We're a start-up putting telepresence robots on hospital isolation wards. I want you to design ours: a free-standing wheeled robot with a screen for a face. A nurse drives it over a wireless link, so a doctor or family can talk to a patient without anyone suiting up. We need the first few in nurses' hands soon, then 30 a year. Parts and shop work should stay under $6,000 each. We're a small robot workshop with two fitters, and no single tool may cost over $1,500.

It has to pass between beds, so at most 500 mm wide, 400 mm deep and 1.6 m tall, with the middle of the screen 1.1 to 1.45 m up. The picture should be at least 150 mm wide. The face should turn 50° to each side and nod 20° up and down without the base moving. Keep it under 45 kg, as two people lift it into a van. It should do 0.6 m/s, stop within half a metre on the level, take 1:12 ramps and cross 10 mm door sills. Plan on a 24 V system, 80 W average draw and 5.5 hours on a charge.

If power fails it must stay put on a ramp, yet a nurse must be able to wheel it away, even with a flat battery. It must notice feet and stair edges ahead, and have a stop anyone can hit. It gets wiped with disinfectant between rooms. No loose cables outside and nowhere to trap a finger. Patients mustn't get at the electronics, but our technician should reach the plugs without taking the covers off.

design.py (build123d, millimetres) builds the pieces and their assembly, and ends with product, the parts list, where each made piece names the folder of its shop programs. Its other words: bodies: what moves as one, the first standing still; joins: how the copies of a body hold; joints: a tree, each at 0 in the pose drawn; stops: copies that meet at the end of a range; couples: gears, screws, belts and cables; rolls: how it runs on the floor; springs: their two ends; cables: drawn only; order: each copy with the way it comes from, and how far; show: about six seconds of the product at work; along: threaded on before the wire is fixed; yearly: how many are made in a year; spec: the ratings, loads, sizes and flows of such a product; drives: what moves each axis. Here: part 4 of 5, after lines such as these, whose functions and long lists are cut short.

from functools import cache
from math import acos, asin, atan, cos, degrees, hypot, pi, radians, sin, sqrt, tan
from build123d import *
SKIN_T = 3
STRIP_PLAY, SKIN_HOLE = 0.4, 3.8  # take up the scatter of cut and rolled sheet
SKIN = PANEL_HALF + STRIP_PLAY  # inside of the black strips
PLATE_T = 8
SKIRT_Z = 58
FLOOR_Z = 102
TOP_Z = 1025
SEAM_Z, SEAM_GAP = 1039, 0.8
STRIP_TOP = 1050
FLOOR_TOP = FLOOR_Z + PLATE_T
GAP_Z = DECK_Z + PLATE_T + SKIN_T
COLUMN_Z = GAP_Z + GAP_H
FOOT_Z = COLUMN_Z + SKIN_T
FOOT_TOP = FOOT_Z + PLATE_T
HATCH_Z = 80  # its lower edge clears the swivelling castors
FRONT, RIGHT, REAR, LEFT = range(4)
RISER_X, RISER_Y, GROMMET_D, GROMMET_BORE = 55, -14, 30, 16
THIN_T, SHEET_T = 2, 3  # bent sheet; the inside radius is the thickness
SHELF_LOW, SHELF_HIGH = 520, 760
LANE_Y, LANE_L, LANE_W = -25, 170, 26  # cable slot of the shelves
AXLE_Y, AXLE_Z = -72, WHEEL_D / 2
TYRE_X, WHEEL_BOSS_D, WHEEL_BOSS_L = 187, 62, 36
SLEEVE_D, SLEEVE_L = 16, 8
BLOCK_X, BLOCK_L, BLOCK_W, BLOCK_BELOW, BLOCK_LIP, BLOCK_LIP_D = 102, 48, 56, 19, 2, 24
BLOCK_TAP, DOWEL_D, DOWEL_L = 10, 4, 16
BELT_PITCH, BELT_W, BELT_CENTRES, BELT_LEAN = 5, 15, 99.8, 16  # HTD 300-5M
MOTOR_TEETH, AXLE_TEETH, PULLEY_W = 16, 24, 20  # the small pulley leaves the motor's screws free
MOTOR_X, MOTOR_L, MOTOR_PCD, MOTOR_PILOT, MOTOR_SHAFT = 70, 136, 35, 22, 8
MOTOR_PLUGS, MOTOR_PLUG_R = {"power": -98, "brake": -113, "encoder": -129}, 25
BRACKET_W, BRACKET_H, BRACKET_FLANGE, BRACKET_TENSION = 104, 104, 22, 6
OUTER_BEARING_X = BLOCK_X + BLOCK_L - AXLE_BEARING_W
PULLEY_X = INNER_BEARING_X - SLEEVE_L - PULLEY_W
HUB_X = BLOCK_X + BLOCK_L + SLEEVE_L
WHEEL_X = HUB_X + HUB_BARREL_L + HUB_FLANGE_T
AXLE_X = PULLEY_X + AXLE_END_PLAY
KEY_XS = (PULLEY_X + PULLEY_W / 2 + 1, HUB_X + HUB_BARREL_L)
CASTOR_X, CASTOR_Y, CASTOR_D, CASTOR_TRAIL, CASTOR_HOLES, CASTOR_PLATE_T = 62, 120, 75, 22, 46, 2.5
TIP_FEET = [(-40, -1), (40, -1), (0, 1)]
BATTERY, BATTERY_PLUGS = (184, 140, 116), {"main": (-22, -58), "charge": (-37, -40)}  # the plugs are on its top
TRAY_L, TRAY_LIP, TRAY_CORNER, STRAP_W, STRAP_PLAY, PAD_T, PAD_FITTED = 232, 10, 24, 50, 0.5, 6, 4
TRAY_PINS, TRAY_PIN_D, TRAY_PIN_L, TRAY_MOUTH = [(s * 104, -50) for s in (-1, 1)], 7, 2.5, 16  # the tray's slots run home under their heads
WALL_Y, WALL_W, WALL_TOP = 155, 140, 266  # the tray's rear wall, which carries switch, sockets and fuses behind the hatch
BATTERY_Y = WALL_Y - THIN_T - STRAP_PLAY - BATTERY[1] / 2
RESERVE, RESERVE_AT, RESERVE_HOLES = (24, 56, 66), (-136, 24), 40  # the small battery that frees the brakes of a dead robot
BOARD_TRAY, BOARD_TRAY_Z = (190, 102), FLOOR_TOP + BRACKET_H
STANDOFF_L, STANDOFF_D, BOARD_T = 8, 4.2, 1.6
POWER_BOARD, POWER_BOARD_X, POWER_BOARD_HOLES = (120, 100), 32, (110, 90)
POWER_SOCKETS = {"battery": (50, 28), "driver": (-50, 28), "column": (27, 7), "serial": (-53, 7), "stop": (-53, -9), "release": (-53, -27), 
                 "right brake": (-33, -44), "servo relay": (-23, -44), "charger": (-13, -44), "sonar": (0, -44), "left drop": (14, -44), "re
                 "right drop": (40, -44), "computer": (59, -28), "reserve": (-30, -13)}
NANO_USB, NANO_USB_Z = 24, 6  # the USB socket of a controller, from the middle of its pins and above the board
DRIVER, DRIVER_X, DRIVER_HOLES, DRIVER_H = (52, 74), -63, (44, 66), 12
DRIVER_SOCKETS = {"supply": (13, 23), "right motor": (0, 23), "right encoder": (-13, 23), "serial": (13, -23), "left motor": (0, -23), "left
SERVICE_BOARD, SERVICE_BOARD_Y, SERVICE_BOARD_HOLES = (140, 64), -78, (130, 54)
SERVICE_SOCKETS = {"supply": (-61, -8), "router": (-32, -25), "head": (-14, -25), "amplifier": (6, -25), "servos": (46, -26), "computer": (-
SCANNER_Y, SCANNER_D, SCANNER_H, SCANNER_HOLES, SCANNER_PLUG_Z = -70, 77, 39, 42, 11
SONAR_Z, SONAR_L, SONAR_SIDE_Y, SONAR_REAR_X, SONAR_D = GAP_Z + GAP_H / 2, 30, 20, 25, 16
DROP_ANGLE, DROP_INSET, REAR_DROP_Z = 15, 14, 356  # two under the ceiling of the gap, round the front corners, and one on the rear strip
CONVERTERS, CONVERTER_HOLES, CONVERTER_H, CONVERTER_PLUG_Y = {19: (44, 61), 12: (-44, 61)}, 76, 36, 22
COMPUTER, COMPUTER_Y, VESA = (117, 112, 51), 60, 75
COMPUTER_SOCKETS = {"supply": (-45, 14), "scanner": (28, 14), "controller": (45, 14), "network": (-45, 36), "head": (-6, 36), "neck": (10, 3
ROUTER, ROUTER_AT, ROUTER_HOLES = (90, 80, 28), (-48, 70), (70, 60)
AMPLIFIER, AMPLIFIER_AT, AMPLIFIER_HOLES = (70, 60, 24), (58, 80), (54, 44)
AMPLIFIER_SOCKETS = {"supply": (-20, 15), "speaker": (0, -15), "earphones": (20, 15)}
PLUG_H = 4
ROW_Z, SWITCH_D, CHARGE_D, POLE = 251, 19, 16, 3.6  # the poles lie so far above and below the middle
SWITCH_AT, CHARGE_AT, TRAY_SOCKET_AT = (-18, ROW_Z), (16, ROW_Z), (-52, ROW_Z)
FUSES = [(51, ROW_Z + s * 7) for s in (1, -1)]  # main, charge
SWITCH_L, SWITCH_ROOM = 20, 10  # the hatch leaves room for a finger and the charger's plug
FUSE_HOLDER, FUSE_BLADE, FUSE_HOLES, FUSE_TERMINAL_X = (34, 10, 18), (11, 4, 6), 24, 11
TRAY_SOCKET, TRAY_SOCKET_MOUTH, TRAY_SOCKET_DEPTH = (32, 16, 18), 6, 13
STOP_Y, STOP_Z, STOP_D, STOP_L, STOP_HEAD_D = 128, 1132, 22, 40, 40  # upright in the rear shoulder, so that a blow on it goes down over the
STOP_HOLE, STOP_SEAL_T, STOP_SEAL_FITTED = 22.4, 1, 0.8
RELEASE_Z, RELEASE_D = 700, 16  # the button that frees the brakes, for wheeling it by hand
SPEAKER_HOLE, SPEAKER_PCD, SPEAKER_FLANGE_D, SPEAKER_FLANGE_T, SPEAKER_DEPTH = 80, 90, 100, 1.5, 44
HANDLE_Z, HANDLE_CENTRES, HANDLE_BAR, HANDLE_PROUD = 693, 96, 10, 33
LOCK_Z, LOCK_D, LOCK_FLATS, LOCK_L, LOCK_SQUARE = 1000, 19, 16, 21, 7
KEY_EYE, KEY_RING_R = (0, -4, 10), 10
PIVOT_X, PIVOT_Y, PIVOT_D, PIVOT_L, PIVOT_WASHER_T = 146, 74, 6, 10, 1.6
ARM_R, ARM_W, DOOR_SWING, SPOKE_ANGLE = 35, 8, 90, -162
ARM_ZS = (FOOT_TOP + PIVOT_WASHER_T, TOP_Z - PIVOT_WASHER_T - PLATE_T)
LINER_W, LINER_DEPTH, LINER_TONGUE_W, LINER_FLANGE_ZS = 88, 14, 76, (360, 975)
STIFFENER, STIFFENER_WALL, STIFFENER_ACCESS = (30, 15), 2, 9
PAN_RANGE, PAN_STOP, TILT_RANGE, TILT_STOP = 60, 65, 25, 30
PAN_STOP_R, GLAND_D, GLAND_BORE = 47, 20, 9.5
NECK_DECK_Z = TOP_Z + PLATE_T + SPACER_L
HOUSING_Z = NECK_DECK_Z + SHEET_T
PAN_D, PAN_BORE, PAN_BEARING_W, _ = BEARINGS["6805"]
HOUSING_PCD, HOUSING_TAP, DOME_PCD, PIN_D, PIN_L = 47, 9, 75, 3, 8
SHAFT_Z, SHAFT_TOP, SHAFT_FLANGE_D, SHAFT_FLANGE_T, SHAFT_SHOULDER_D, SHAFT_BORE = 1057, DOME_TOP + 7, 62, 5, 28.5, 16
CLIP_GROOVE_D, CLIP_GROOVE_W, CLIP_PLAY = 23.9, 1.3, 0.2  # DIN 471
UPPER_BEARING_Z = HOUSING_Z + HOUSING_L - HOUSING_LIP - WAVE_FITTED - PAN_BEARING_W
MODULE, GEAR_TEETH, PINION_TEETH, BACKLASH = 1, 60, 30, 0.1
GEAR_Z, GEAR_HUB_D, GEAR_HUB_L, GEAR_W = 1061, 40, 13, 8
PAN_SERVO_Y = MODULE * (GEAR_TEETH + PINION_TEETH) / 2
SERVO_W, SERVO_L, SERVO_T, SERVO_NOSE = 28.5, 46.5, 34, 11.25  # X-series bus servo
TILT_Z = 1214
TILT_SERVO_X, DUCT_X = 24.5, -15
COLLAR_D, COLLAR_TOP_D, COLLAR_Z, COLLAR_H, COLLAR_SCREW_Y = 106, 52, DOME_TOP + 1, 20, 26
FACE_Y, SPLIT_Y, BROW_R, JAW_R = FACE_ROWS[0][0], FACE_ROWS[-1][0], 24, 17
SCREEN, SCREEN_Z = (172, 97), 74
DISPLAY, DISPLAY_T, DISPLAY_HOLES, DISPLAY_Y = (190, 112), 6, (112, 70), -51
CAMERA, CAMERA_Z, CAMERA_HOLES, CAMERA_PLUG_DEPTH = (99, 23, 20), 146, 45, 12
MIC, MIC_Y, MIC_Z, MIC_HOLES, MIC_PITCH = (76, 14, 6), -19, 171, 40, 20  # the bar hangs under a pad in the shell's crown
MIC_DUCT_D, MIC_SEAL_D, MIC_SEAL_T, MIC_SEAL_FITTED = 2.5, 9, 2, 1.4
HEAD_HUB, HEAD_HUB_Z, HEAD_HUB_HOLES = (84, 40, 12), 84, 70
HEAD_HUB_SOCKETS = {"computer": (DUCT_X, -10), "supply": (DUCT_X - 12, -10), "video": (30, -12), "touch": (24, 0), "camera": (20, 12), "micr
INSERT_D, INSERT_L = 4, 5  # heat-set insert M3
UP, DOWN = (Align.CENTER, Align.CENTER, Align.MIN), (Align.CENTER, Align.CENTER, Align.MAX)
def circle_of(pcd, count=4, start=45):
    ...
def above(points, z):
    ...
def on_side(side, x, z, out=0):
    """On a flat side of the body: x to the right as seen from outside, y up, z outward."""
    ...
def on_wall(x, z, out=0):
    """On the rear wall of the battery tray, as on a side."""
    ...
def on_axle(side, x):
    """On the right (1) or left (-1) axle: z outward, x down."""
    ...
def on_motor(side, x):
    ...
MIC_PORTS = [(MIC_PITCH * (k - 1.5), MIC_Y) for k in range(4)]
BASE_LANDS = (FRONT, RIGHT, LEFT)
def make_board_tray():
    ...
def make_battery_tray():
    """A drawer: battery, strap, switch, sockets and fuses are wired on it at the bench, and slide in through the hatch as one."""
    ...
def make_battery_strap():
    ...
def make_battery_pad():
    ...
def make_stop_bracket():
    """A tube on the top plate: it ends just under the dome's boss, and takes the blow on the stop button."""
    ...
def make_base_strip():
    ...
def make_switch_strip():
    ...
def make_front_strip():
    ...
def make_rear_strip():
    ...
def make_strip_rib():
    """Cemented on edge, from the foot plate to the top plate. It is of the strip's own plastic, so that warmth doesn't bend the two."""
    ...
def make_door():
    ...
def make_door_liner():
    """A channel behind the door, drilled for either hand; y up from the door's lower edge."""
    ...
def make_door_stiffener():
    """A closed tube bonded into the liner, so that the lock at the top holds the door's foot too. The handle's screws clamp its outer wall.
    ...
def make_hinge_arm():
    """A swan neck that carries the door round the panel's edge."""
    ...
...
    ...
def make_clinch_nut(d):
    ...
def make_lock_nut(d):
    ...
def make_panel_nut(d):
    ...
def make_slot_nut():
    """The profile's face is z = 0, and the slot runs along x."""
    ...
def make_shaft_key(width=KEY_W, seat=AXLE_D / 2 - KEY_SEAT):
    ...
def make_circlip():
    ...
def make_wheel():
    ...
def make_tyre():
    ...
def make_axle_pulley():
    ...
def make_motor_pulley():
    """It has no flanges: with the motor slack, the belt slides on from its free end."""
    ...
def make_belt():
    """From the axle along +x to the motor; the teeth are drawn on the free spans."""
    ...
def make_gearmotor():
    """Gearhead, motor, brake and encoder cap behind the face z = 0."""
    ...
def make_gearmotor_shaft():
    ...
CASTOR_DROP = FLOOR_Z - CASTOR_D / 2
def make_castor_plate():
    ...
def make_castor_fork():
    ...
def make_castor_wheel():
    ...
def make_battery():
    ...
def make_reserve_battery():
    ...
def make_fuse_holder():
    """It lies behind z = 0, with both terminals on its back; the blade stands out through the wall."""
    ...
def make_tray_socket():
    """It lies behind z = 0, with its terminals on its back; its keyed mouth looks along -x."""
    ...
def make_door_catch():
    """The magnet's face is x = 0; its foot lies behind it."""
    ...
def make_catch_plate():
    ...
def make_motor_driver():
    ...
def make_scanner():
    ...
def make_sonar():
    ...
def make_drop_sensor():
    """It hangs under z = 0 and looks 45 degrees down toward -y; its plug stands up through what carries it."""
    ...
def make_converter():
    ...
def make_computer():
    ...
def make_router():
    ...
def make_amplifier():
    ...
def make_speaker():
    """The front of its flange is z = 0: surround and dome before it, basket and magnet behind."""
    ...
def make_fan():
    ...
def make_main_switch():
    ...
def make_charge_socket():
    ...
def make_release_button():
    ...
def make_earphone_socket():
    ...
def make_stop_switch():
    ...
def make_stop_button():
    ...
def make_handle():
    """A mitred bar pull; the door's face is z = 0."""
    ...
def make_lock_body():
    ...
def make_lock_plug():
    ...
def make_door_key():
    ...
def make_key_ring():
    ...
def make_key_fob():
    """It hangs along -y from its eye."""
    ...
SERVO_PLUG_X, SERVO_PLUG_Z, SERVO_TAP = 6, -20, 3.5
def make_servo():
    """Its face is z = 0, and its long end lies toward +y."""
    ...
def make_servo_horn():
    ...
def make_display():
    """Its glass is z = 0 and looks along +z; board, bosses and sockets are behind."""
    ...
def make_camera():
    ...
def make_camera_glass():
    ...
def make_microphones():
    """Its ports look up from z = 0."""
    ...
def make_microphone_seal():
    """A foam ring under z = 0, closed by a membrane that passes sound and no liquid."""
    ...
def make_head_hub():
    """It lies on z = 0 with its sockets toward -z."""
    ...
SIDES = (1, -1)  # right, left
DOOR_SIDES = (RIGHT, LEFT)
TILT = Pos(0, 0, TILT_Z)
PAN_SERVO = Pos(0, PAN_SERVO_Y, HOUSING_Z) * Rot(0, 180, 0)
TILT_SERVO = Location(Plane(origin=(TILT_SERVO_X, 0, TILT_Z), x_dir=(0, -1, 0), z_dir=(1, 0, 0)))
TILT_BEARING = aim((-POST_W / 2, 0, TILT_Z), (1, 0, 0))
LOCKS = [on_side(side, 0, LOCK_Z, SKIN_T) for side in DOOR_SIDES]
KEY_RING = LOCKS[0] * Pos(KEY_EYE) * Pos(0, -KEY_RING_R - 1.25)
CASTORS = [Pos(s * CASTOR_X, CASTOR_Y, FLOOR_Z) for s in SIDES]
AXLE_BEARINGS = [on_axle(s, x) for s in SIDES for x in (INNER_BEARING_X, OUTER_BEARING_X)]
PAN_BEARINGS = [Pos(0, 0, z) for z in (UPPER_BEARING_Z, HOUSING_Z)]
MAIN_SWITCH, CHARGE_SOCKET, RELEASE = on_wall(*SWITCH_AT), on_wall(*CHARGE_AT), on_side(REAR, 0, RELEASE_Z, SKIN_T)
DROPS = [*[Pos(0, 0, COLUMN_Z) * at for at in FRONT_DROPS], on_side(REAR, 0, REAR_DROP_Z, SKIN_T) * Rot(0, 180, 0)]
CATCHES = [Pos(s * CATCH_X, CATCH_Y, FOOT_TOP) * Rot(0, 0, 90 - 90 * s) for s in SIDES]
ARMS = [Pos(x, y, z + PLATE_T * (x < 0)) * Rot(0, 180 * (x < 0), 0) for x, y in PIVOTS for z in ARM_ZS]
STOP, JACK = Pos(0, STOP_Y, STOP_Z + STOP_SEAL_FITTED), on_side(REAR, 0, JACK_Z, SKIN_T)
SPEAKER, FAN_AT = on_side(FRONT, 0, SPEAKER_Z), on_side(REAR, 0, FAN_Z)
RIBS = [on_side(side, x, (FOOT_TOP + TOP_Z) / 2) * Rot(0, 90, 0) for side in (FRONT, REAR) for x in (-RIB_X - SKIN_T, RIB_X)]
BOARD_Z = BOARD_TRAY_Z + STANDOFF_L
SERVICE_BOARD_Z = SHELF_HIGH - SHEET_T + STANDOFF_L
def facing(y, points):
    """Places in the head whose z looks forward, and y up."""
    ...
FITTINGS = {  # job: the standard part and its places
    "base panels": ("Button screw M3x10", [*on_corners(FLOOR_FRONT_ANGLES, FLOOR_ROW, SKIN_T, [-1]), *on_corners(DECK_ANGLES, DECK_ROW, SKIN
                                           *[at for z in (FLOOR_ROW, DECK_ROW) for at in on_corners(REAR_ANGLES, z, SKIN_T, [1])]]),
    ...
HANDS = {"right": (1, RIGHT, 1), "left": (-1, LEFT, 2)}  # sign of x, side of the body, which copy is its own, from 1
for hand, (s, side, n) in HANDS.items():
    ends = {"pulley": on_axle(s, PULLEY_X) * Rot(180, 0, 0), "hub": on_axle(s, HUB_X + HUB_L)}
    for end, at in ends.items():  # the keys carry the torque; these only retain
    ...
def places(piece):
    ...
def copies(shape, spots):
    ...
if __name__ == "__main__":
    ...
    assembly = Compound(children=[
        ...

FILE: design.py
        *copies(make_base_strip(), [on_side(side, 0, SKIRT_Z) for side in BASE_LANDS]),  # Base strip
        on_side(REAR, 0, HATCH_Z, -STRIP_PLAY) * make_switch_strip(),  # Switch strip-1
        on_side(FRONT, 0, COLUMN_Z) * make_front_strip(),  # Front strip-1
        on_side(REAR, 0, COLUMN_Z) * make_rear_strip(),  # Rear strip-1
        *copies(make_strip_rib(), RIBS),  # Strip rib
        Pos(0, 0, SEAM_Z) * make_dome(),  # Dome-1
        SPEAKER * Pos(0, 0, SKIN_T) * make_speaker_ring(),  # Speaker ring-1
        SPEAKER * make_speaker(),  # Speaker-1
        SPEAKER * Pos(0, 0, -SPEAKER_FLANGE_T) * make_speaker_box(),  # Speaker box-1

        *copies(make_door(), [on_side(RIGHT, 0, COLUMN_Z), on_side(LEFT, 0, COLUMN_Z, SKIN_T) * Rot(0, 180, 0)]),  # Door
        *copies(make_door_liner(), [on_side(side, 0, COLUMN_Z) for side in DOOR_SIDES]),  # Door liner
        *copies(make_door_stiffener(), [Rot(0, 0, 90 * side) * Pos(0, THIN_T + STIFFENER[1] / 2 - SKIN, LINER_FLANGE_ZS[0]) for side in DOOR_SIDES]),  # Door stiffener
        *copies(make_door_catch(), CATCHES),  # Door catch
        *copies(make_catch_plate(), CATCHES),  # Catch plate
        *copies(make_hinge_arm(), ARMS),  # Hinge arm
        *copies(make_handle(), [on_side(side, 0, HANDLE_Z, SKIN_T) for side in DOOR_SIDES]),  # Handle
        *copies(make_lock_body(), LOCKS),  # Lock body
        *copies(make_lock_plug(), LOCKS),  # Lock plug
        *copies(make_lock_cam(), [at * Pos(0, 0, -LOCK_L - SHEET_T) for at in LOCKS]),  # Lock cam
        LOCKS[0] * make_door_key(),  # Door key-1
        KEY_RING * make_key_ring(),  # Key ring-1
        KEY_RING * Pos(0, -KEY_RING_R - 1.25) * make_key_fob(),  # Key fob-1

        *copies(make_bearing_block(), [on_axle(s, BLOCK_X) for s in SIDES]),  # Bearing block
        *copies(make_bearing_cover(), [on_axle(s, BLOCK_X + BLOCK_L) for s in SIDES]),  # Bearing cover
        *copies(make_inner_ring("6001"), AXLE_BEARINGS),  # Axle bearing inner
        *copies(make_outer_ring("6001"), AXLE_BEARINGS),  # Axle bearing outer
        *copies(make_wave_washer("6001"), [on_axle(s, BLOCK_X + BLOCK_LIP) for s in SIDES]),  # Axle wave washer
        *copies(make_axle(), [on_axle(s, AXLE_X) for s in SIDES]),  # Axle
        *copies(make_axle_sleeve(), [on_axle(s, x) for s in SIDES for x in (PULLEY_X + PULLEY_W, HUB_X - SLEEVE_L)]),  # Axle sleeve
        *copies(make_shaft_key(), [on_axle(s, x) for s in SIDES for x in KEY_XS]),  # Shaft key
        *copies(make_axle_pulley(), [on_axle(s, PULLEY_X) for s in SIDES]),  # Axle pulley
        *copies(make_wheel_hub(), [on_axle(s, HUB_X) for s in SIDES]),  # Wheel hub
        *copies(make_wheel(), [on_axle(s, WHEEL_X) for s in SIDES]),  # Wheel
        *copies(make_tyre(), [on_axle(s, TYRE_X) for s in SIDES]),  # Tyre
        *copies(make_motor_bracket(), [Pos(s * MOTOR_X, AXLE_Y, FLOOR_TOP) * Rot(0, 0, 90 - 90 * s) for s in SIDES]),  # Motor bracket
        *copies(make_gearmotor(), [on_motor(s, MOTOR_X) for s in SIDES]),  # Gearmotor
        *copies(make_gearmotor_shaft(), [on_motor(s, MOTOR_X) for s in SIDES]),  # Gearmotor shaft
        *copies(make_motor_pulley(), [on_motor(s, PULLEY_X) for s in SIDES]),  # Motor pulley
        *copies(make_belt(), [on_axle(s, PULLEY_X + PULLEY_W / 2) * Rot(0, 0, 180 - BELT_LEAN) for s in SIDES]),  # Belt
        *copies(make_pulley_guard(), [Pos(0, AXLE_Y, FLOOR_Z) * Rot(0, 0, 90 - 90 * s) for s in SIDES]),  # Pulley guard
        *copies(make_belt_guard(), [Pos(s * BLOCK_X, AXLE_Y, FLOOR_TOP) * Rot(0, 0, 90 - 90 * s) for s in SIDES]),  # Belt guard
        *copies(make_castor_plate(), CASTORS),  # Castor plate
        *copies(make_castor_fork(), CASTORS),  # Castor fork
        *copies(make_castor_wheel(), [at * Pos(0, CASTOR_TRAIL, -CASTOR_DROP) * Rot(0, 90, 0) for at in CASTORS]),  # Castor wheel
        *copies(make_tip_foot(), [Pos(x, 0, FLOOR_Z) * Rot(0, 0, 90 - 90 * s) for x, s in TIP_FEET]),  # Tip foot

        Pos(0, BATTERY_Y, FLOOR_TOP) * make_battery_tray(),  # Battery tray-1
        Pos(0, BATTERY_Y, FLOOR_TOP + THIN_T) * make_battery(),  # Battery-1
        Pos(0, BATTERY_Y, FLOOR_TOP + THIN_T + BATTERY[2]) * make_battery_pad(),  # Battery pad-1
        Pos(0, BATTERY_Y, FLOOR_TOP + THIN_T) * make_battery_strap(),  # Battery strap-1
        Pos(*RESERVE_AT, FLOOR_TOP) * make_reserve_battery(),  # Reserve battery-1
        Pos(0, 0, BOARD_TRAY_Z) * make_board_tray(),  # Board tray-1
        Pos(POWER_BOARD_X, AXLE_Y, BOARD_Z) * make_power_board(),  # Power board-1
        Pos(DRIVER_X, AXLE_Y, BOARD_Z) * make_motor_driver(),  # Motor driver-1
        MAIN_SWITCH * make_main_switch(),  # Main switch-1
        CHARGE_SOCKET * make_charge_socket(),  # Charge socket-1
        on_wall(*FUSES[0], -THIN_T) * make_fuse_holder(),  # Main fuse-1
        on_wall(*FUSES[1], -THIN_T) * make_fuse_holder(),  # Charge fuse-1
        on_wall(*TRAY_SOCKET_AT, -THIN_T) * make_tray_socket(),  # Tray socket-1
        Pos(0, SCANNER_Y, GAP_Z) * make_scanner(),  # Laser scanner-1
        *copies(make_sonar(), SONARS),  # Sonar
        *copies(make_drop_sensor(), DROPS),  # Drop sensor
        Pos(*CONVERTERS[19], FOOT_TOP) * make_converter(),  # Computer converter-1
        Pos(*CONVERTERS[12], FOOT_TOP) * make_converter(),  # Service converter-1
        Pos(0, COMPUTER_Y, SHELF_LOW) * make_computer(),  # Computer-1
        Pos(*ROUTER_AT, SHELF_HIGH) * make_router(),  # Router-1
        Pos(*AMPLIFIER_AT, SHELF_HIGH) * make_amplifier(),  # Amplifier-1
        Pos(0, SERVICE_BOARD_Y, SERVICE_BOARD_Z) * make_service_board(),  # Service board-1
        FAN_AT * make_fan(),  # Fan-1
        Pos(0, STOP_Y, TOP_Z + PLATE_T) * make_stop_bracket(),  # Stop bracket-1
        Pos(0, STOP_Y, STOP_Z) * make_ring(STOP_D, STOP_HEAD_D - 2, STOP_SEAL_T),  # Stop seal-1
        STOP * make_stop_switch(),  # Stop switch-1
        STOP * make_stop_button(),  # Stop button-1
        RELEASE * make_release_button(),  # Release button-1
        JACK * make_earphone_socket(),  # Earphone socket-1

        Pos(0, 0, NECK_DECK_Z) * make_neck_deck(),  # Neck deck-1
        Pos(0, 0, HOUSING_Z) * make_pan_housing(),  # Pan housing-1
        *copies(make_inner_ring("6805"), PAN_BEARINGS),  # Pan bearing inner
        *copies(make_outer_ring("6805"), PAN_BEARINGS),  # Pan bearing outer
        Pos(0, 0, UPPER_BEARING_Z + PAN_BEARING_W) * make_wave_washer("6805"),  # Pan wave washer-1
        Pos(0, 0, HOUSING_Z + PAN_BEARING_W) * make_pan_sleeve(),  # Pan sleeve-1
        Pos(0, 0, SHAFT_Z) * make_pan_shaft(),  # Pan shaft-1
        Pos(0, 0, GEAR_Z) * make_pan_gear(),  # Pan gear-1
        Pos(0, 0, GEAR_Z + GEAR_HUB_L - SHEET_T) * make_pan_stop(),  # Pan stop-1
        Pos(0, 0, GEAR_Z - CLIP_PLAY) * make_circlip(),  # Circlip-1
        Pos(0, PAN_SERVO_Y, GEAR_Z + GEAR_HUB_L) * make_pan_pinion(),  # Pan pinion-1
        *copies(make_servo(), [PAN_SERVO, TILT_SERVO]),  # Servo
        *copies(make_servo_horn(), [PAN_SERVO, TILT_SERVO]),  # Servo horn
        TILT * make_neck_post(),  # Neck post-1
        TILT * make_tilt_guard(),  # Tilt guard-1
        Pos(0, 0, COLLAR_Z) * make_neck_foot(),  # Neck foot-1
        TILT_BEARING * make_inner_ring("686"),  # Tilt bearing inner-1
        TILT_BEARING * make_outer_ring("686"),  # Tilt bearing outer-1
        TILT * TILT_PIN * make_tilt_pin(),  # Tilt pin-1
        TILT * TILT_PIN * make_tilt_spring(),  # Tilt spring-1
        TILT * make_yoke(),  # Yoke-1
        TILT * make_head_carrier(),  # Head carrier-1
        TILT * make_head_bezel(),  # Head bezel-1
        TILT * make_head_shell(),  # Head shell-1
        *copies(make_screen_gasket(), facing(DISPLAY_Y, [(0, SCREEN_Z)])),  # Screen gasket-1
        *copies(make_display(), facing(DISPLAY_Y, [(0, SCREEN_Z)])),  # Display-1
        *copies(make_camera(), facing(FACE_Y, [(0, CAMERA_Z)])),  # Camera-1
        *copies(make_camera_glass(), facing(FACE_Y, [(0, CAMERA_Z)])),  # Camera glass-1
        TILT * Pos(0, MIC_Y, MIC_Z) * make_microphones(),  # Microphones-1
        *copies(make_microphone_seal(), above(MIC_PORTS, TILT_Z + MIC_Z + MIC_SEAL_FITTED)),  # Microphone seal
        *copies(make_head_hub(), facing(SPLIT_Y, [(0, HEAD_HUB_Z)])),  # Head hub-1

        *copies(make_button_screw(3, 5), places("Button screw M3x5")),  # Button screw M3x5
        *copies(make_button_screw(3, 6), places("Button screw M3x6")),  # Button screw M3x6
        *copies(make_button_screw(3, 8), places("Button screw M3x8")),  # Button screw M3x8
        *copies(make_button_screw(3, 10), places("Button screw M3x10")),  # Button screw M3x10
        *copies(make_button_screw(3, 12), places("Button screw M3x12")),  # Button screw M3x12
        *copies(make_button_screw(3, 16), places("Button screw M3x16")),  # Button screw M3x16
        *copies(make_button_screw(4, 8), places("Button screw M4x8")),  # Button screw M4x8
        *copies(make_button_screw(4, 10), places("Button screw M4x10")),  # Button screw M4x10
        *copies(make_button_screw(4, 12), places("Button screw M4x12")),  # Button screw M4x12
        *copies(make_button_screw(4, 35), places("Button screw M4x35")),  # Button screw M4x35
        *copies(make_button_screw(5, 8), places("Button screw M5x8")),  # Button screw M5x8
        *copies(make_button_screw(5, 10), places("Button screw M5x10")),  # Button screw M5x10
        *copies(make_button_screw(5, 12), places("Button screw M5x12")),  # Button screw M5x12
        *copies(make_button_screw(6, 10), places("Button screw M6x10")),  # Button screw M6x10
        *copies(make_button_screw(6, 12), places("Button screw M6x12")),  # Button screw M6x12
        *copies(make_button_screw(6, 20), places("Button screw M6x20")),  # Button screw M6x20
        *copies(make_cap_screw(2, 8), places("Cap screw M2x8")),  # Cap screw M2x8
        *copies(make_cap_screw(2, 16), places("Cap screw M2x16")),  # Cap screw M2x16
        *copies(make_cap_screw(2.5, 5), places("Cap screw M2.5x5")),  # Cap screw M2.5x5
        *copies(make_cap_screw(2.5, 6), places("Cap screw M2.5x6")),  # Cap screw M2.5x6
        *copies(make_cap_screw(2.5, 10), places("Cap screw M2.5x10")),  # Cap screw M2.5x10
        *copies(make_cap_screw(3, 8), places("Cap screw M3x8")),  # Cap screw M3x8
        *copies(make_cap_screw(3, 12), places("Cap screw M3x12")),  # Cap screw M3x12
        *copies(make_cap_screw(3, 16), places("Cap screw M3x16")),  # Cap screw M3x16
        *copies(make_cap_screw(4, 14), places("Cap screw M4x14")),  # Cap screw M4x14
        *copies(make_cap_screw(5, 16), places("Cap screw M5x16")),  # Cap screw M5x16
        *copies(make_cap_screw(5, 20), places("Cap screw M5x20")),  # Cap screw M5x20
        *copies(make_cap_screw(5, 40), places("Cap screw M5x40")),  # Cap screw M5x40
        *copies(make_countersunk_screw(5, 20), places("Countersunk screw M5x20")),  # Countersunk screw M5x20
        *copies(make_set_screw(4, 6), places("Set screw M4x6")),  # Set screw M4x6
        *copies(make_set_screw(4, 8), places("Set screw M4x8")),  # Set screw M4x8
        *copies(make_shoulder_screw(PIVOT_D, PIVOT_L), places("Shoulder screw 6x10")),  # Shoulder screw 6x10
        *copies(make_shoulder_screw(TRAY_PIN_D, TRAY_PIN_L), places("Tray pin")),  # Tray pin
        *copies(make_thumb_screw(), places("Thumb screw M4x10")),  # Thumb screw M4x10
        *copies(make_dowel(4, 10), places("Stud M4x10")),  # Stud M4x10
        *copies(make_ring(6.4, 12, PIVOT_WASHER_T), places("Nylon washer M6")),  # Nylon washer M6
        *copies(make_ring(5.3, 15, 1.2), places("End washer M5")),  # End washer M5
        *copies(make_ring(4.3, 12, 1), places("End washer M4")),  # End washer M4
        *copies(make_button_screw(5, 12), places("Locking screw M5x12")),  # Locking screw M5x12
        *copies(make_lock_nut(3), places("Lock nut M3")),  # Lock nut M3
        *copies(make_lock_nut(4), places("Lock nut M4")),  # Lock nut M4
        *copies(make_panel_nut(GLAND_D), places("Gland nut M20")),  # Gland nut M20
        *copies(make_dowel(DOWEL_D, DOWEL_L), places("Dowel 4x16")),  # Dowel 4x16
        *copies(make_dowel(PIN_D, PIN_L), places("Dowel 3x8")),  # Dowel 3x8
        *copies(make_ring(3, STANDOFF_D, STANDOFF_L), places("Standoff M3x8")),  # Standoff M3x8
        *copies(make_ring(3, INSERT_D, INSERT_L, DOWN), places("Insert M3x5")),  # Insert M3x5
        *copies(make_clinch_nut(3), places("Clinch nut M3")),  # Clinch nut M3
        *copies(make_clinch_nut(4), places("Clinch nut M4")),  # Clinch nut M4
        *copies(make_slot_nut(), places("Slot nut M5")),  # Slot nut M5
        *copies(make_panel_nut(8), places("Panel nut M8")),  # Panel nut M8
        *copies(make_panel_nut(16), places("Panel nut M16")),  # Panel nut M16
        *copies(make_panel_nut(19), places("Panel nut M19")),  # Panel nut M19
        *copies(make_panel_nut(22), places("Panel nut M22")),  # Panel nut M22
    ])


# ================================================================ product
def named(piece, *numbers):
    return [f"{piece}-{n}" for n in numbers]


def fitted(*jobs):
    """The copies of the standard parts that do these jobs."""
    counts, names = {}, {}
    for job, (piece, spots) in FITTINGS.items():
        first = counts.get(piece, 0) + 1
        names[job], counts[piece] = named(piece, *range(first, first + len(spots))), first + len(spots) - 1
    return [name for job in jobs for name in names[job]]


def xyz(vector):
    return [round(v, 3) for v in Vector(vector)]


def put(names, way=None, travel=30, **words):
    return {"put": [names] if isinstance(names, str) else names, **({"from": xyz(way), "travel": travel} if way else {}), **words}


def fasten(job, travel=25, way=1):
    """One step for each direction that the job's parts come from: along their own axis."""
    steps = {}
    for name, at in zip(fitted(job), FITTINGS[job][1]):
        steps.setdefault(tuple(xyz(at.z_axis.direction * way)), []).append(name)
    return [put(names, direction, travel) for direction, names in steps.items()]


def group(name, way, travel, *steps):
    return [{"group": name, "steps": list(steps)}, put(f"@{name}", way, travel)]


TOP, BOTTOM, AHEAD, ASTERN = (0, 0, 1), (0, 0, -1), (0, -1, 0), (0, 1, 0)


def bearing(name, n):
    return [f"{name} bearing inner-{n}", f"{name} bearing outer-{n}"]


def axle_steps(hand):
    s, _, n = HANDS[hand]
    out, inward = (s, 0, 0), (-s, 0, 0)
    return group(f"{hand} axle unit", BOTTOM, 45,
                 put(f"Bearing block-{n}"), put(f"Axle wave washer-{n}", out, 55),
                 *group(f"{hand} axle", out, 80, put(f"Axle-{n}"), put(bearing("Axle", 2 * n - 1), inward, 40), put(bearing("Axle", 2 * n), out, 60)),
                 put(f"Bearing cover-{n}", out, 50), *fasten(f"{hand} cover"),
                 put(f"Axle sleeve-{2 * n - 1}", inward), put(f"Shaft key-{2 * n - 1}", BOTTOM), put(f"Axle pulley-{n}", inward),
                 *fasten(f"{hand} pulley washer"), *fasten(f"{hand} pulley"))


def motor_steps(hand):
    """Each unit comes down outside its place and slides in, so that the motors' tails enter each other's brackets."""
    s, _, n = HANDS[hand]
    bench = [put(f"Motor bracket-{n}"), *fasten(f"{hand} bracket nuts"), put([f"Gearmotor-{n}", f"Gearmotor shaft-{n}"], (-s, 0, 0), 50), *fasten(f"{hand} motor"),
             put(f"Motor pulley-{n}", (s, 0, 0)), *fasten(f"{hand} motor pulley")]
    return [{"group": f"{hand} motor unit", "steps": bench}, put(f"@{hand} motor unit", path=[[0, 0, 1], [s * BRACKET_FLANGE, 0, 0], [0, 0, 110]])]


def wheel_steps(hand):
    s, _, n = HANDS[hand]
    return [put(f"Axle sleeve-{2 * n}", (s, 0, 0), 50), put(f"Shaft key-{2 * n}", BOTTOM), put(f"Wheel hub-{n}", (s, 0, 0), 45),
            *fasten(f"{hand} hub washer"), *fasten(f"{hand} hub"), put([f"Wheel-{n}", f"Tyre-{n}"], (s, 0, 0)), *fasten(f"{hand} wheel", 45)]


def door_steps(hand):
    s, _, n = HANDS[hand]
    out, inward = (s, 0, 0), (-s, 0, 0)
    bench = [put(f"Door-{n}"), put(f"Door liner-{n}", inward), put(f"Door stiffener-{n}", inward), put(f"Catch plate-{n}", inward),
             put(f"Handle-{n}", out), *fasten(f"{hand} handle"),
             put([f"Lock body-{n}", f"Lock plug-{n}"], out), *fasten(f"{hand} lock", way=-1), put(f"Lock cam-{n}", inward), *fasten(f"{hand} cam washer"), *fasten(f"{hand} cam")]
    hook = {"at": [s * SKIN, 0, STRIP_TOP], "axis": [0, -s, 0], "angle": 0.5}  # the cam goes up into its strike, then the foot swings in
    return [{"group": f"{hand} door", "steps": bench}, put(f"@{hand} door", turn=hook, path=[[0, 0, -8], [40 * s, 0, 0]]), *fasten(f"{hand} door")]


def arm_steps(k, way):
    """The lower (0) or upper (1) hinge arms."""
    washers, pins, screws = (fitted(job)[2 * k:2 * k + 2] for job in ("pivot washers", "door pins", "pivots"))
    arms = [group(f"arm {n}", way, 30, put(f"Hinge arm-{n}"), put(pin, way)) for n, pin in zip((k + 1, k + 3), pins)]
    return [put(washers, way), *arms[0], *arms[1], put(screws, way)]


MIC_SEALS = named("Microphone seal", 1, 2, 3, 4)
CORNER_WAYS = [(1, -1, 0), (1, 1, 0), (-1, 1, 0), (-1, -1, 0)]

ORDER = [
    put("Floor plate-1"), *fasten("block dowels"), *axle_steps("right"), *axle_steps("left"), *fasten("blocks"),
    *[put([f"Castor plate-{n}", f"Castor fork-{n}", f"Castor wheel-{n}"], BOTTOM) for n in (1, 2)], *fasten("castors"),
    put(named("Tip foot", 1, 2, 3), BOTTOM), *fasten("tip feet"),
    *fasten("tray pins"), put("Reserve battery-1", TOP), *fasten("reserve"),
    *motor_steps("right"), *motor_steps("left"), put(named("Belt", 1, 2), in_place="wound"),  # endless: round the axle's pulley, then on to the slack motor's plain one
    *fasten("brackets"), put(named("Pulley guard", 1, 2), BOTTOM, 50), *fasten("guards"), put(named("Belt guard", 1, 2), TOP), *fasten("belt guards"),
    *group("board tray", TOP, 30, put("Board tray-1"), *fasten("base standoffs", way=-1)), *fasten("board tray"),
    put(["Power board-1", "Motor driver-1"], TOP), *fasten("base boards"),
    *group("deck", TOP, 170,
           put("Base deck-1"), put(named("Base post", 1, 2, 3, 4), BOTTOM), *fasten("post heads"),
           *group("lower liner", TOP, 30, put("Gap liner-1"), put(named("Grommet", 1, 2), TOP)), *fasten("lower liner"),
           put(named("Spacer", 1, 2, 3, 4), TOP), *fasten("gap spacer feet"), put("Laser scanner-1", TOP), *fasten("scanner"), put("Gap wall-1", TOP, 60),
           *group("band", TOP, 60, put("Band-1"), *[put(f"Sonar-{k + 1}", at.z_axis.direction, 35) for k, at in enumerate(SONARS)], *fasten("sonars", 30, -1))),
    *fasten("post feet"),
    *group("column", TOP, 30,
           put("Foot plate-1"), put(named("Upright", 1, 2, 3, 4), TOP), *fasten("upright feet"),
           put(fitted("slot nuts"), TOP, TOP_Z - FOOT_Z), put(named("Corner bracket", 1, 2, 3, 4), TOP), *fasten("corner bracket feet"), *fasten("corner brackets"),
           *group("upper liner", BOTTOM, 30, put("Gap ceiling-1"), put(named("Grommet", 3, 4), BOTTOM)), *fasten("upper liner"),
           put(named("Drop sensor", 1, 2), BOTTOM), *fasten("drop sensors"), put(named("Door catch", 1, 2), TOP), *fasten("catches")),
    *fasten("gap spacer heads"), put(["Computer converter-1", "Service converter-1"], TOP), *fasten("converters"),
    *arm_steps(0, TOP),
    *group("computer shelf", TOP, TOP_Z - SHELF_LOW + 40, put("Computer shelf-1"), put("Edge trim-1", TOP), put("Computer-1", TOP), *fasten("computer")), *fasten("computer shelf"),
    *group("upper shelf", TOP, TOP_Z - SHELF_HIGH + 40, put("Upper shelf-1"), *fasten("service standoffs", way=-1), put("Edge trim-2", TOP),
           put(["Router-1", "Amplifier-1"], TOP), *fasten("units"), put("Service board-1", TOP), *fasten("service board")), *fasten("upper shelf"),
    *group("shoulder", TOP, 30,
           put("Top plate-1"), put("Cable gland-1", BOTTOM), *fasten("gland", way=-1), put(named("Spacer", 5, 6, 7, 8, 9), TOP), *fasten("neck spacer feet"),
           put("Stop bracket-1", TOP), *fasten("stop bracket"),
           *group("pan unit", TOP, 40,  # built on the shaft, flange down: the upper bearing is pressed home by its inner ring, and all the rest slides on
                  put("Pan shaft-1"), put("Pan housing-1", BOTTOM, 110), put("Pan wave washer-1", BOTTOM, 105), put(bearing("Pan", 1), BOTTOM, 105), put("Pan sleeve-1", BOTTOM, 95),
                  put(bearing("Pan", 2), BOTTOM, 50), *fasten("housing dowels", way=-1), put("Neck deck-1", BOTTOM, 45), *fasten("housing"),
                  put(["Servo-1", "Servo horn-1"], path=[[0, 0, 5], [0, 60, 0]]), *fasten("pan servo"),
                  *group("gear", BOTTOM, 40, put("Pan gear-1"), put("Pan stop-1", BOTTOM), *fasten("pan stop")),
                  put("Circlip-1", BOTTOM, 10), *fasten("gear"), put("Pan pinion-1", BOTTOM), *fasten("pinion")),
           *fasten("neck spacer heads")),
    *fasten("upright heads"),
    *arm_steps(1, BOTTOM),
    *[put(name, way, 90) for name, way in zip(["Right base panel-1", "Rear base panel-1", "Left rear panel-1", "Left base panel-1"], CORNER_WAYS)], *fasten("base panels"),
    *[put(name, way) for name, way in zip(named("Base strip", 1, 2, 3), (AHEAD, (1, 0, 0), (-1, 0, 0)))],
    *fasten("base strips"),
    *group("battery", ASTERN, 180,
           put("Battery tray-1"), *fasten("strap studs", way=-1), put(["Main switch-1", "Charge socket-1"], ASTERN), *fasten("main switch", way=-1), *fasten("charge socket", way=-1),
           put(["Main fuse-1", "Charge fuse-1", "Tray socket-1"], AHEAD), *fasten("fuse holders"),
           put("Battery-1", path=[[0, 0, TRAY_LIP - THIN_T + 1], [0, -BATTERY[1] - 10, 0]]), *group("strap", TOP, 160, put("Battery strap-1"), put("Battery pad-1", BOTTOM)), *fasten("strap")),
    *fasten("tray"), *group("hatch", ASTERN, 60, put("Rear hatch-1"), put("Switch strip-1", ASTERN)), *fasten("hatch"),  # the tray's plug goes in before the hatch
    *[put(name, way, 90) for name, way in zip(named("Column panel", 1, 2, 3, 4), CORNER_WAYS)], *fasten("column panels"),
    *group("dome", TOP, 140, put("Dome-1"), put("Stop seal-1", TOP), put(["Stop switch-1", "Stop button-1"], TOP, 45), *fasten("stop", 100, -1)),
    *fasten("dome"), *door_steps("right"), *door_steps("left"),
    *group("front strip", AHEAD, 80, put("Front strip-1"), put(named("Strip rib", 1, 2), ASTERN),
           put("Speaker ring-1", AHEAD), put("Speaker-1", ASTERN, 50), put("Speaker box-1", ASTERN, 50), *fasten("speaker")),
    *group("rear strip", ASTERN, 50, put("Rear strip-1"), put(named("Strip rib", 3, 4), AHEAD),
           put("Fan-1", AHEAD, 40), *fasten("fan", 40), *fasten("fan nuts"), put("Earphone socket-1", ASTERN), *fasten("earphones", way=-1),
           put(["Release button-1", "Drop sensor-3"], ASTERN), *fasten("release", way=-1), *fasten("rear drop sensor"), *fasten("rear drop nuts")),
    *fasten("column strips"),
    *group("neck post", TOP, 30, put("Neck post-1"), put(bearing("Tilt", 1), (-1, 0, 0)), put(["Servo-2", "Servo horn-2"], (1, 0, 0), 45), *fasten("tilt servo")),
    *fasten("post"), put("Neck foot-1", TOP, 75), *fasten("neck foot"), put("Tilt guard-1", TOP, 40), *fasten("tilt guard"),
    *group("yoke", TOP, 40, put("Yoke-1"), *fasten("yoke inserts"), put("Tilt spring-1", (1, 0, 0), 20)), *fasten("tilt horn"), put("Tilt pin-1", (-1, 0, 0)), *fasten("tilt pin"),
    *group("face", AHEAD, 40,
           put("Head bezel-1"), *fasten("bezel inserts"), put("Screen gasket-1", ASTERN),
           *group("carrier", ASTERN, 30, put("Head carrier-1"), *fasten("yoke nuts"), *fasten("carrier nuts"),
                  put("Display-1", AHEAD), *fasten("display"), put(["Camera-1", "Camera glass-1"], AHEAD), *fasten("camera"), put("Head hub-1", ASTERN), *fasten("head hub")),
           *fasten("carrier")),
    *fasten("yoke"),
    *group("shell", ASTERN, 90, put("Head shell-1"), *fasten("shell inserts"), put(MIC_SEALS, BOTTOM), put("Microphones-1", BOTTOM), *fasten("microphones")),
    *fasten("head shell", 80),
    *wheel_steps("right"), *wheel_steps("left"),
    put("Door key-1", (1, 0, 0)), put(["Key ring-1", "Key fob-1"], in_place="opened"),
]

BODIES = {
    "frame": ["Floor plate-1"],
    "neck": ["Pan shaft-1", *named("Pan bearing inner", 1, 2), "Pan sleeve-1", "Pan gear-1", "Pan stop-1", "Circlip-1", "Neck post-1", "Neck foot-1", "Servo-2", "Tilt bearing outer-1",
             "Tilt guard-1", *fitted("gear", "pan stop", "post", "neck foot", "tilt servo", "tilt guard")],
    "pan pinion": ["Pan pinion-1", "Servo horn-1", *fitted("pinion")],
    "head": ["Yoke-1", "Servo horn-2", "Tilt pin-1", "Tilt spring-1", "Tilt bearing inner-1", "Head carrier-1", "Head bezel-1", "Head shell-1", "Screen gasket-1", "Display-1", "Camera-1",
             "Camera glass-1", "Microphones-1", *MIC_SEALS, "Head hub-1", *fitted("shell inserts"),
             *fitted("tilt horn", "yoke inserts", "tilt pin", "yoke", "yoke nuts", "carrier nuts", "bezel inserts", "carrier", "display", "camera", "microphones", "head hub", "head shell")],
}
# Pan and tilt have the controller's ranges, with hard stops 5 degrees beyond. The guard keeps the slots between yoke and post under 1.7 over the whole tilt,
# and the stop button takes the servos' supply away
JOINTS = [
    {"name": "pan", "type": "hinge", "on": "frame", "moves": "neck", "at": [0, 0, UPPER_BEARING_Z], "axis": TOP, "range": [-PAN_RANGE, PAN_RANGE]},
    {"name": "pan pinion", "type": "hinge", "on": "frame", "moves": "pan pinion", "at": [0, PAN_SERVO_Y, HOUSING_Z], "axis": TOP},
    {"name": "tilt", "type": "hinge", "on": "neck", "moves": "head", "at": [0, 0, TILT_Z], "axis": [1, 0, 0], "range": [-TILT_RANGE, TILT_RANGE]},
]
SPRINGS = [{"copy": "Tilt spring-1", **{end: [body, xyz((TILT * TILT_PIN * Pos(leg[-1])).position)] for end, body, leg in zip(("from", "to"), ("neck", "head"), TILT_LEGS)}}]
SERVO_RATED, SERVO_PEAK, PAN_RATIO, MESH = 0.8, 4.1, GEAR_TEETH / PINION_TEETH, 0.9  # N m, N m, ratio, efficiency
MOTOR_RPM, GEARHEAD = 3000, 25
WHEEL_SPEED = 6 * MOTOR_RPM / GEARHEAD * MOTOR_TEETH / AXLE_TEETH  # degrees a second: 0.71 m/s; blocked wheels would throw it over from 0.72, but for the anti-tip feet
DRIVES = [
    {"joint": "pan", "by": ["Servo-1", "Servo horn-1"], "rated": round(SERVO_RATED * PAN_RATIO * MESH, 1), "peak": round(SERVO_PEAK * PAN_RATIO * MESH, 1), "speed": 60, "brake": False},
    {"joint": "tilt", "by": ["Servo-2", "Servo horn-2"], "rated": SERVO_RATED, "peak": SERVO_PEAK, "speed": 45, "brake": False},
]
COUPLES = [{"follows": "pan pinion", "drive": "pan", "ratio": -PAN_RATIO, "between": ["Pan pinion-1", "Pan gear-1"]}]
STOPS = []
SEATED = {"base standoffs": "Board tray-1", "service standoffs": "Upper shelf-1", "yoke nuts": "Head carrier-1", "carrier nuts": "Head carrier-1", "strap studs": "Battery tray-1",
          "right bracket nuts": "Motor bracket-1", "left bracket nuts": "Motor bracket-2", "bezel inserts": "Head bezel-1", "yoke inserts": "Yoke-1", "shell inserts": "Head shell-1"}
JOINS = [
    *[[name, "Floor plate-1", "press"] for name in fitted("block dowels")], *[[name, "Pan housing-1", "press"] for name in fitted("housing dowels")],
    *[[name, f"Hinge arm-{n}", "press"] for name, n in zip(fitted("door pins"), (1, 3, 2, 4))], ["Pan bearing inner-1", "Pan shaft-1", "press"],
    ["Tilt bearing outer-1", "Neck post-1", "press"],  # the yoke's ear shuts it in, should the plastic creep
    *[[name, piece, "press"] for job, piece in SEATED.items() for name in fitted(job)],  # clinched into the sheet or melted into the plastic
    ["Key ring-1", "Door key-1", "linked"], ["Key fob-1", "Key ring-1", "linked"],
    ["Battery pad-1", "Battery strap-1", "glue"], ["Screen gasket-1", "Head bezel-1", "glue"], *[[name, "Head shell-1", "glue"] for name in MIC_SEALS],  # self-adhesive foam
    ["Switch strip-1", "Rear hatch-1", "glue"], *[[f"Strip rib-{n}", f"{side} strip-1", "glue"] for n, side in enumerate(("Front", "Front", "Rear", "Rear"), 1)],  # solvent cement
    *[[f"{piece}-{n}", f"Door liner-{n}", "glue"] for piece in ("Door stiffener", "Catch plate") for n in (1, 2)],  # structural adhesive
]
for hand, (s, side, n) in HANDS.items():
    pair = (2 * n - 1, 2 * n)
    BODIES[f"{hand} wheel"] = [f"Axle-{n}", *named("Axle bearing inner", *pair), *named("Axle sleeve", *pair), *named("Shaft key", *pair), f"Axle pulley-{n}", f"Wheel hub-{n}",
                               f"Wheel-{n}", f"Tyre-{n}", *fitted(*[f"{hand} {job}" for job in ("pulley washer", "pulley", "hub washer", "hub", "wheel")])]
    BODIES[f"{hand} motor"] = [f"Gearmotor shaft-{n}", f"Motor pulley-{n}", *fitted(f"{hand} motor pulley")]
    BODIES[f"{hand} castor"] = [f"Castor fork-{n}"]
    BODIES[f"{hand} castor wheel"] = [f"Castor wheel-{n}"]
    BODIES[f"{hand} door"] = [f"Door-{n}", f"Door liner-{n}", f"Door stiffener-{n}", f"Catch plate-{n}", *named("Hinge arm", *pair), f"Handle-{n}", f"Lock body-{n}",
                              *fitted(f"{hand} door", f"{hand} handle", f"{hand} lock"), *fitted("door pins")[n - 1::2]]
    BODIES[f"{hand} lock"] = [f"Lock plug-{n}", f"Lock cam-{n}", *fitted(f"{hand} cam washer", f"{hand} cam"), *["Door key-1", "Key ring-1", "Key fob-1"] * (hand == "right")]
    JOINTS += [
        {"name": f"{hand} wheel", "type": "hinge", "on": "frame", "moves": f"{hand} wheel", "at": [s * OUTER_BEARING_X, AXLE_Y, AXLE_Z], "axis": [1, 0, 0]},
        {"name": f"{hand} motor", "type": "hinge", "on": "frame", "moves": f"{hand} motor", "at": xyz(on_motor(s, MOTOR_X).position), "axis": [1, 0, 0]},
        {"name": f"{hand} castor", "type": "hinge", "on": "frame", "moves": f"{hand} castor", "at": xyz(CASTORS[n - 1].position), "axis": TOP},
        {"name": f"{hand} castor wheel", "type": "hinge", "on": f"{hand} castor", "moves": f"{hand} castor wheel", "at": [s * CASTOR_X, CASTOR_Y + CASTOR_TRAIL, CASTOR_D / 2], "axis": [1, 0, 0]},
        {"name": f"{hand} door", "type": "hinge", "on": "frame", "moves": f"{hand} door", "at": [s * PIVOT_X, PIVOT_Y, ARM_ZS[0]], "axis": [0, 0, s], "range": [0, DOOR_SWING],
         "after": {f"{hand} lock": 90}, "holds_by": [f"Lock cam-{n}", "Top plate-1"]},
        {"name": f"{hand} lock", "type": "hinge", "on": f"{hand} door", "moves": f"{hand} lock", "at": xyz(LOCKS[n - 1].position), "axis": [-1, 0, 0], "range": [0, 90],
         "holds_by": [f"Lock plug-{n}", f"Lock body-{n}"]},
    ]
    STOPS += [{"joint": f"{hand} door", "at": 0, "between": [f"Door-{n}", "Top plate-1"]},
              {"joint": f"{hand} door", "at": DOOR_SWING, "between": [fitted("door pins")[n - 1], "Foot plate-1"]}]
    COUPLES.append({"follows": f"{hand} motor", "drive": f"{hand} wheel", "between": [f"Motor pulley-{n}", f"Axle pulley-{n}"], "belt": f"Belt-{n}"})
    DRIVES.append({"joint": f"{hand} wheel", "by": [f"Gearmotor-{n}", f"Gearmotor shaft-{n}"], "rated": 2.5, "peak": 8, "speed": WHEEL_SPEED, "brake": True})
    JOINS += [[f"Axle bearing inner-{k}", f"Axle-{n}", "press"] for k in pair]

BEND = 3.5  # bend radius of a lead, in diameters


def lead(d, colour, *route):
    """Straight runs from socket to socket, joined by round bends. A word in the route names the body that carries what follows."""
    corners, body = [], "frame"
    for item in route:
        body = item if isinstance(item, str) else body
        corners += [] if isinstance(item, str) else [(body, Vector(item))]
    ways = [(b - a).normalized() for (_, a), (_, b) in zip(corners, corners[1:])]
    through = [(*corners[0], ways[0])]
    for (body, at), before, after in zip(corners[1:], ways, ways[1:]):
        reach = BEND * d * tan(radians(before.get_angle(after)) / 2)
        through += [(body, at - before * reach, before), (body, at + after * reach, after)] if reach > 0.1 else [(body, at, after)]
    through.append((*corners[-1], ways[-1]))
    return {"d": d, "finish": f"{colour} rubber", "through": [[body, xyz(at), xyz(way)] for body, at, way in through]}


def cores(d, colours, *route):
    """Single wires laid side by side along one route."""
    points = [Vector(item) for item in route if not isinstance(item, str)]
    ends = {0: (points[1] - points[0]).normalized(), len(points) - 1: (points[-1] - points[-2]).normalized()}
    wires = []
    for k, colour in enumerate(colours):
        aside = Vector(1, 1, 1) * (0.75 * d * (k - (len(colours) - 1) / 2))
        moved = iter(at + aside - (ends[i] * aside.dot(ends[i]) if i in ends else Vector()) for i, at in enumerate(points))
        wires.append(lead(d, colour, *[item if isinstance(item, str) else next(moved) for item in route]))
    return wires


def pair(d, *route):
    return cores(d, ("red", "black"), *route)


def rise(socket, z):
    """From a socket straight up or down to that height."""
    return [socket, (socket[0], socket[1], z)]


def land(socket, z):
    return rise(socket, z)[::-1]


def sockets(table, x, y, z):
    return {name: (x + at[0], y + at[1], z) for name, at in table.items()}


def point(place, *local):
    return tuple((place * Pos(*local)).position)


power = sockets(POWER_SOCKETS, POWER_BOARD_X, AXLE_Y, BOARD_Z + BOARD_T)
driver = sockets(DRIVER_SOCKETS, DRIVER_X, AXLE_Y, BOARD_Z + DRIVER_H)
service = sockets(SERVICE_SOCKETS, 0, SERVICE_BOARD_Y, SERVICE_BOARD_Z + BOARD_T)
amplifier = sockets(AMPLIFIER_SOCKETS, *AMPLIFIER_AT, SHELF_HIGH + AMPLIFIER[2] + PLUG_H)
converter = {volts: sockets({"in": (-12, -CONVERTER_PLUG_Y), "loop": (12, -CONVERTER_PLUG_Y), "out": (-12, CONVERTER_PLUG_Y)}, *at, FOOT_TOP + CONVERTER_H)
             for volts, at in CONVERTERS.items()}
battery = sockets(BATTERY_PLUGS, 0, BATTERY_Y, FLOOR_TOP + THIN_T + BATTERY[2] + PLUG_H)
hub = {name: (x, SPLIT_Y + HEAD_HUB[2] + 2, TILT_Z + HEAD_HUB_Z + z) for name, (x, z) in HEAD_HUB_SOCKETS.items()}
TERMINAL_Y, TERMINAL_RUN, TERMINAL_X = WALL_Y - SWITCH_L, 20, 2.7  # each lead leaves its terminal straight, as far as a sleeved receptacle needs
SOCKET_MOUTH = point(on_wall(*TRAY_SOCKET_AT, -THIN_T), TRAY_SOCKET_MOUTH - TRAY_SOCKET[0] / 2, 0, -TRAY_SOCKET_DEPTH)
NECK_WAYS = {"computer": (-4.5, 0), "supply": (-1.5, 4.5), "servos": (4, -2)}  # places in the pan shaft's bore
GLAND_WAYS = {"computer": (-0.7, -2.2), "supply": (0.7, 2.2)}
STOP_LANE, RELEASE_LANE, SUPPLY_LANE, RELAY_LANE = 72, 62, -72, -60
BUS = ("black", "red", "yellow")  # return, 12 V, data
TWIN = ("black", "black")  # where it crosses the scanner's gap


def from_computer(name):
    x, z = COMPUTER_SOCKETS[name]
    return [(x, COMPUTER_Y - COMPUTER[1] / 2 - PLUG_H, SHELF_LOW + z), (x, LANE_Y, SHELF_LOW + z)]


def from_motor(s, plug, out, z):
    x, y, height = point(on_motor(s, MOTOR_X), 0, MOTOR_PLUG_R, MOTOR_PLUGS[plug])
    return [(x, y, height), (x, y + s * out, height), (x, y + s * out, z)]


def from_sonar(k, pin, run):
    return [point(SONARS[k], 4 * pin, 0, -SONAR_L), point(SONARS[k], 4 * pin, 0, -SONAR_L - run)]


def from_hub(name, y):
    return [hub[name], (hub[name][0], y, hub[name][2])]


def up_the_neck(name, y):
    """Through the gland, which grips it, the pan shaft, where it twists, and the post's duct, where it bends, to the hub."""
    return [*rise((*GLAND_WAYS[name], TOP_Z - 40), TOP_Z + 25), "neck", (*NECK_WAYS[name], SHAFT_TOP - 2), (DUCT_X, y, SHAFT_TOP + 16), (DUCT_X, y, TILT_Z - 10),
            "head", (DUCT_X, y, TILT_Z + 32), *from_hub(name, y)[::-1]]


def pan_servo_plug(s, run):
    return [point(PAN_SERVO, s * SERVO_PLUG_X, SERVO_L - SERVO_NOSE + 1.5 + y, SERVO_PLUG_Z) for y in (0, run)]


def terminal(at, x, z, run=TERMINAL_RUN + 14):
    """From a terminal of a part on the tray's wall, forward to the middle of the first bend."""
    return [(x - at[0], TERMINAL_Y - out, at[1] + z) for out in (0, run)]


def from_battery(plug, pole, end):
    """From its plus (-1) or minus (1) up, and over the strap to a terminal."""
    x, y, z = battery[plug]
    return [*rise((x + pole * POLE, y, z), end[0][2]), (end[0][0], BATTERY_Y, end[0][2]), end[0]]


def fused(d, plug, fuse, plus, minus):
    """Plus runs through the fuse, and minus straight to its terminal."""
    return [lead(d, "red", *from_battery(plug, -1, terminal(fuse, -FUSE_TERMINAL_X, 0))), lead(d, "red", *terminal(fuse, FUSE_TERMINAL_X, 0), *plus[::-1]),
            lead(d, "black", *from_battery(plug, 1, minus))]


def riser(s, k, z):
    """One of six places round the bore of the right (1) or left (-1) grommets."""
    x, y = circle_of(GROMMET_BORE - 6, 6, 0)[k]
    return s * RISER_X + x, RISER_Y + y, z


def up_the_riser(socket, across, s, k, top):
    """From a socket of the power board, across at that height and up through the gap."""
    return [*rise(power[socket], across), *land(riser(s, k, top), across)]


def to_usb(socket, run):
    """Level into a controller's own USB socket."""
    x, y, z = socket
    return [(x + run, y, z + NANO_USB_Z), (x, y, z + NANO_USB_Z)]


# Rails and leads:
#   24 V, 20 A: battery (25.6 V, 30 A protection) - main fuse 25 A - main switch - tray socket - power board. Charging socket - fuse 7.5 A - the battery's charging port.
#       The charger's plug bridges two more pins, and the controller then keeps the drives off. Both fuses face the hatch; F1 and F2 are reached there with the tray drawn.
#   24 V, 10 A peak, drives: fuse F1 15 A - relay K1 - relay K2 - motor driver (2 x 15 A) - both gearmotors; their encoders return to the driver. An ampere is 2.3 N m at
#       a wheel before the gears' losses, which take a quarter in driving and add a third in braking. The driver gives 4.6 A (8 N m) only to climb forward, 1 A (1.7 N m)
#       backing and 0.8 A (2.5 N m, 1.5 m/s2) braking, which leaves the castors on the floor. Behind the relays a clamp takes up to 2 A into 15 ohms from 32 V on.
#   24 V, 1 A, stop circuit: the button's first contact feeds K1 and K3, which holds the servo relay in; its second feeds K2, both brakes (2 x 0.2 A) and the driver's
#       enable, without which it coasts and feeds nothing back. Each channel also needs its watchdog, which drops 0.1 s after the controller's last pulse. K1 closes first
#       and charges the driver through 47 ohms; the controllers read what each relay puts out, and won't start if one has welded. Without current the brakes hold
#       1.9 to 2.5 N m a wheel: a 1:12 ramp asks 1.3.
#   21.6 V, 0.4 A, release: the button frees the brakes while it is held, and starts no drive. With the battery flat, tripped, switched off or drawn, the reserve battery
#       feeds it through a diode, for 40 minutes; the power board keeps that full through 680 ohms.
#   24 V, 7.5 A, column: fuse F2 - both converters.
#   19 V, 5 A: computer. Its USB ports feed the scanner and reach the USB sockets of both controllers, the amplifier and the hub in the head; the router is on Ethernet.
#   12 V, 10 A: service board - router, amplifier with speaker and earphone socket, fan, hub in the head; and over the servo relay the pan and tilt servos (2 x 2.3 A peak).
#   5 V, 1 A: regulator on the power board - controller, four sonars in a chain, three drop sensors. These see stairs, sills, feet and hoses from 0.15 to 0.7 m before
#       both tyres and behind the castors; a stop from full speed takes 0.25 m, and anything seen slows it to 0.3 m/s, as does the power board's tilt sensor on a ramp.
#   5 V, 3 A: hub - display, camera, microphones.
CABLES = [
    *fused(3.6, "main", FUSES[0], *[terminal(SWITCH_AT, -TERMINAL_X, s * POLE) for s in (1, -1)]),  # battery - switch
    *fused(3, "charge", FUSES[1], *[terminal(CHARGE_AT, s * TERMINAL_X, -POLE) for s in (-1, 1)]),  # charging
    *[lead(3.6, colour, *terminal(SWITCH_AT, TERMINAL_X, s * POLE), *terminal(TRAY_SOCKET_AT, 0, s * POLE)[::-1]) for colour, s in (("red", 1), ("black", -1))],  # switch - tray socket
    lead(2, "grey", *terminal(CHARGE_AT, 0, POLE, 20), *[(x, TERMINAL_Y - 22, ROW_Z + 10) for x in (2, 45)], *terminal(TRAY_SOCKET_AT, 11, POLE, 20)[::-1]),  # charger's bridge
    *pair(3.6, *[(x, SOCKET_MOUTH[1], ROW_Z - 2) for x in (SOCKET_MOUTH[0], 88)], *[(107, y, ROW_Z - 2) for y in (122, 0)], *land(power["battery"], ROW_Z - 2)),  # its plug - board
    lead(2, "grey", *[(x, SOCKET_MOUTH[1], ROW_Z + 4) for x in (SOCKET_MOUTH[0], 92)], *[(114, y, ROW_Z + 4) for y in (118, 50)], (114, -10, 264), *land(power["charger"], 264)),
    *pair(1.6, *rise((*RESERVE_AT, FLOOR_TOP + RESERVE[2] + PLUG_H), 252), (-115, -72, 252), *land(power["reserve"], 252)),  # reserve battery
    *pair(3.6, *rise(power["driver"], 251), *land(driver["supply"], 251)),  # drives' supply
    lead(3, "grey", *rise(power["serial"], 247), *land(driver["serial"], 247)),  # drives' commands and enable
    *pair(2.6, *from_motor(1, "power", 15, 261), *land(driver["right motor"], 261)),  # right motor
    lead(3, "grey", *from_motor(1, "encoder", 15, 247), *land(driver["right encoder"], 247)),  # right encoder
    *pair(1.6, *from_motor(1, "brake", 15, 256), *land(power["right brake"], 256)),  # right brake
    *pair(2.6, *from_motor(-1, "power", 15, 253), *land(driver["left motor"], 253)),  # left motor
    lead(3, "grey", *from_motor(-1, "encoder", 22, 264), *land(driver["left encoder"], 264)),  # left encoder
    *pair(1.6, *from_motor(-1, "brake", 15, 243), *land(power["left brake"], 243)),  # left brake
    *[lead(3, "black", *up_the_riser(name, across, s, k, top), *land(point(at, 0, 0, PLUG_H), top))
      for name, at, across, s, k, top in (("right drop", DROPS[0], 246, 1, 5, 390), ("left drop", DROPS[1], 243, -1, 4, 390))],  # front drop sensors
    lead(3, "black", *up_the_riser("rear drop", 255, -1, 1, REAR_DROP_Z), (0, 10, REAR_DROP_Z), point(DROPS[2], 0, 0, PLUG_H)),  # rear drop sensor
    lead(3, "black", *up_the_riser("sonar", 258, 1, 0, SONAR_Z), *from_sonar(0, -1, 25)[::-1]),  # sonar chain
    *[lead(3, "black", *from_sonar(k, 1, 18), *from_sonar(k + 1, -1, 18)[::-1]) for k in range(3)],
    lead(4, "black", *up_the_riser("stop", 250, 1, 1, 370), (STOP_LANE, LANE_Y, 440), (STOP_LANE, LANE_Y, 870), *land(point(STOP, 0, 0, -STOP_L), 980)),  # stop button, four cores
    lead(4, "black", *up_the_riser("release", 245, 1, 2, 370), (RELEASE_LANE, LANE_Y, 440), (RELEASE_LANE, LANE_Y, RELEASE_Z), (0, 100, RELEASE_Z),
         point(RELEASE, 0, 0, -SWITCH_L)),  # brakes' release, four cores
    lead(3, "black", *up_the_riser("servo relay", 259, -1, 2, 370), (RELAY_LANE, LANE_Y, 440), (RELAY_LANE, LANE_Y, 830), *land(service["relay"], 830)),  # servo relay's coil, two cores
    lead(3.5, "black", *from_computer("controller"), (COMPUTER_SOCKETS["controller"][0], LANE_Y, 440), *rise(riser(1, 4, 370), 258),
         *land(to_usb(power["computer"], 28)[0], 258), to_usb(power["computer"], 28)[1]),  # base controller
    lead(3, "black", *from_computer("scanner"), (COMPUTER_SOCKETS["scanner"][0], LANE_Y, 440), *rise(riser(1, 3, 370), GAP_Z + SCANNER_PLUG_Z + 4),
         (0, RISER_Y, GAP_Z + SCANNER_PLUG_Z), (0, SCANNER_Y + SCANNER_D / 2 + PLUG_H, GAP_Z + SCANNER_PLUG_Z)),  # scanner
    *cores(3, TWIN, *rise(power["column"], 245), *land((2 - RISER_X, RISER_Y - 1, 400), 245), *land(converter[12]["in"], 400)),  # column's supply
    *pair(3, *rise(converter[12]["loop"], 400), *land(converter[19]["in"], 400)),
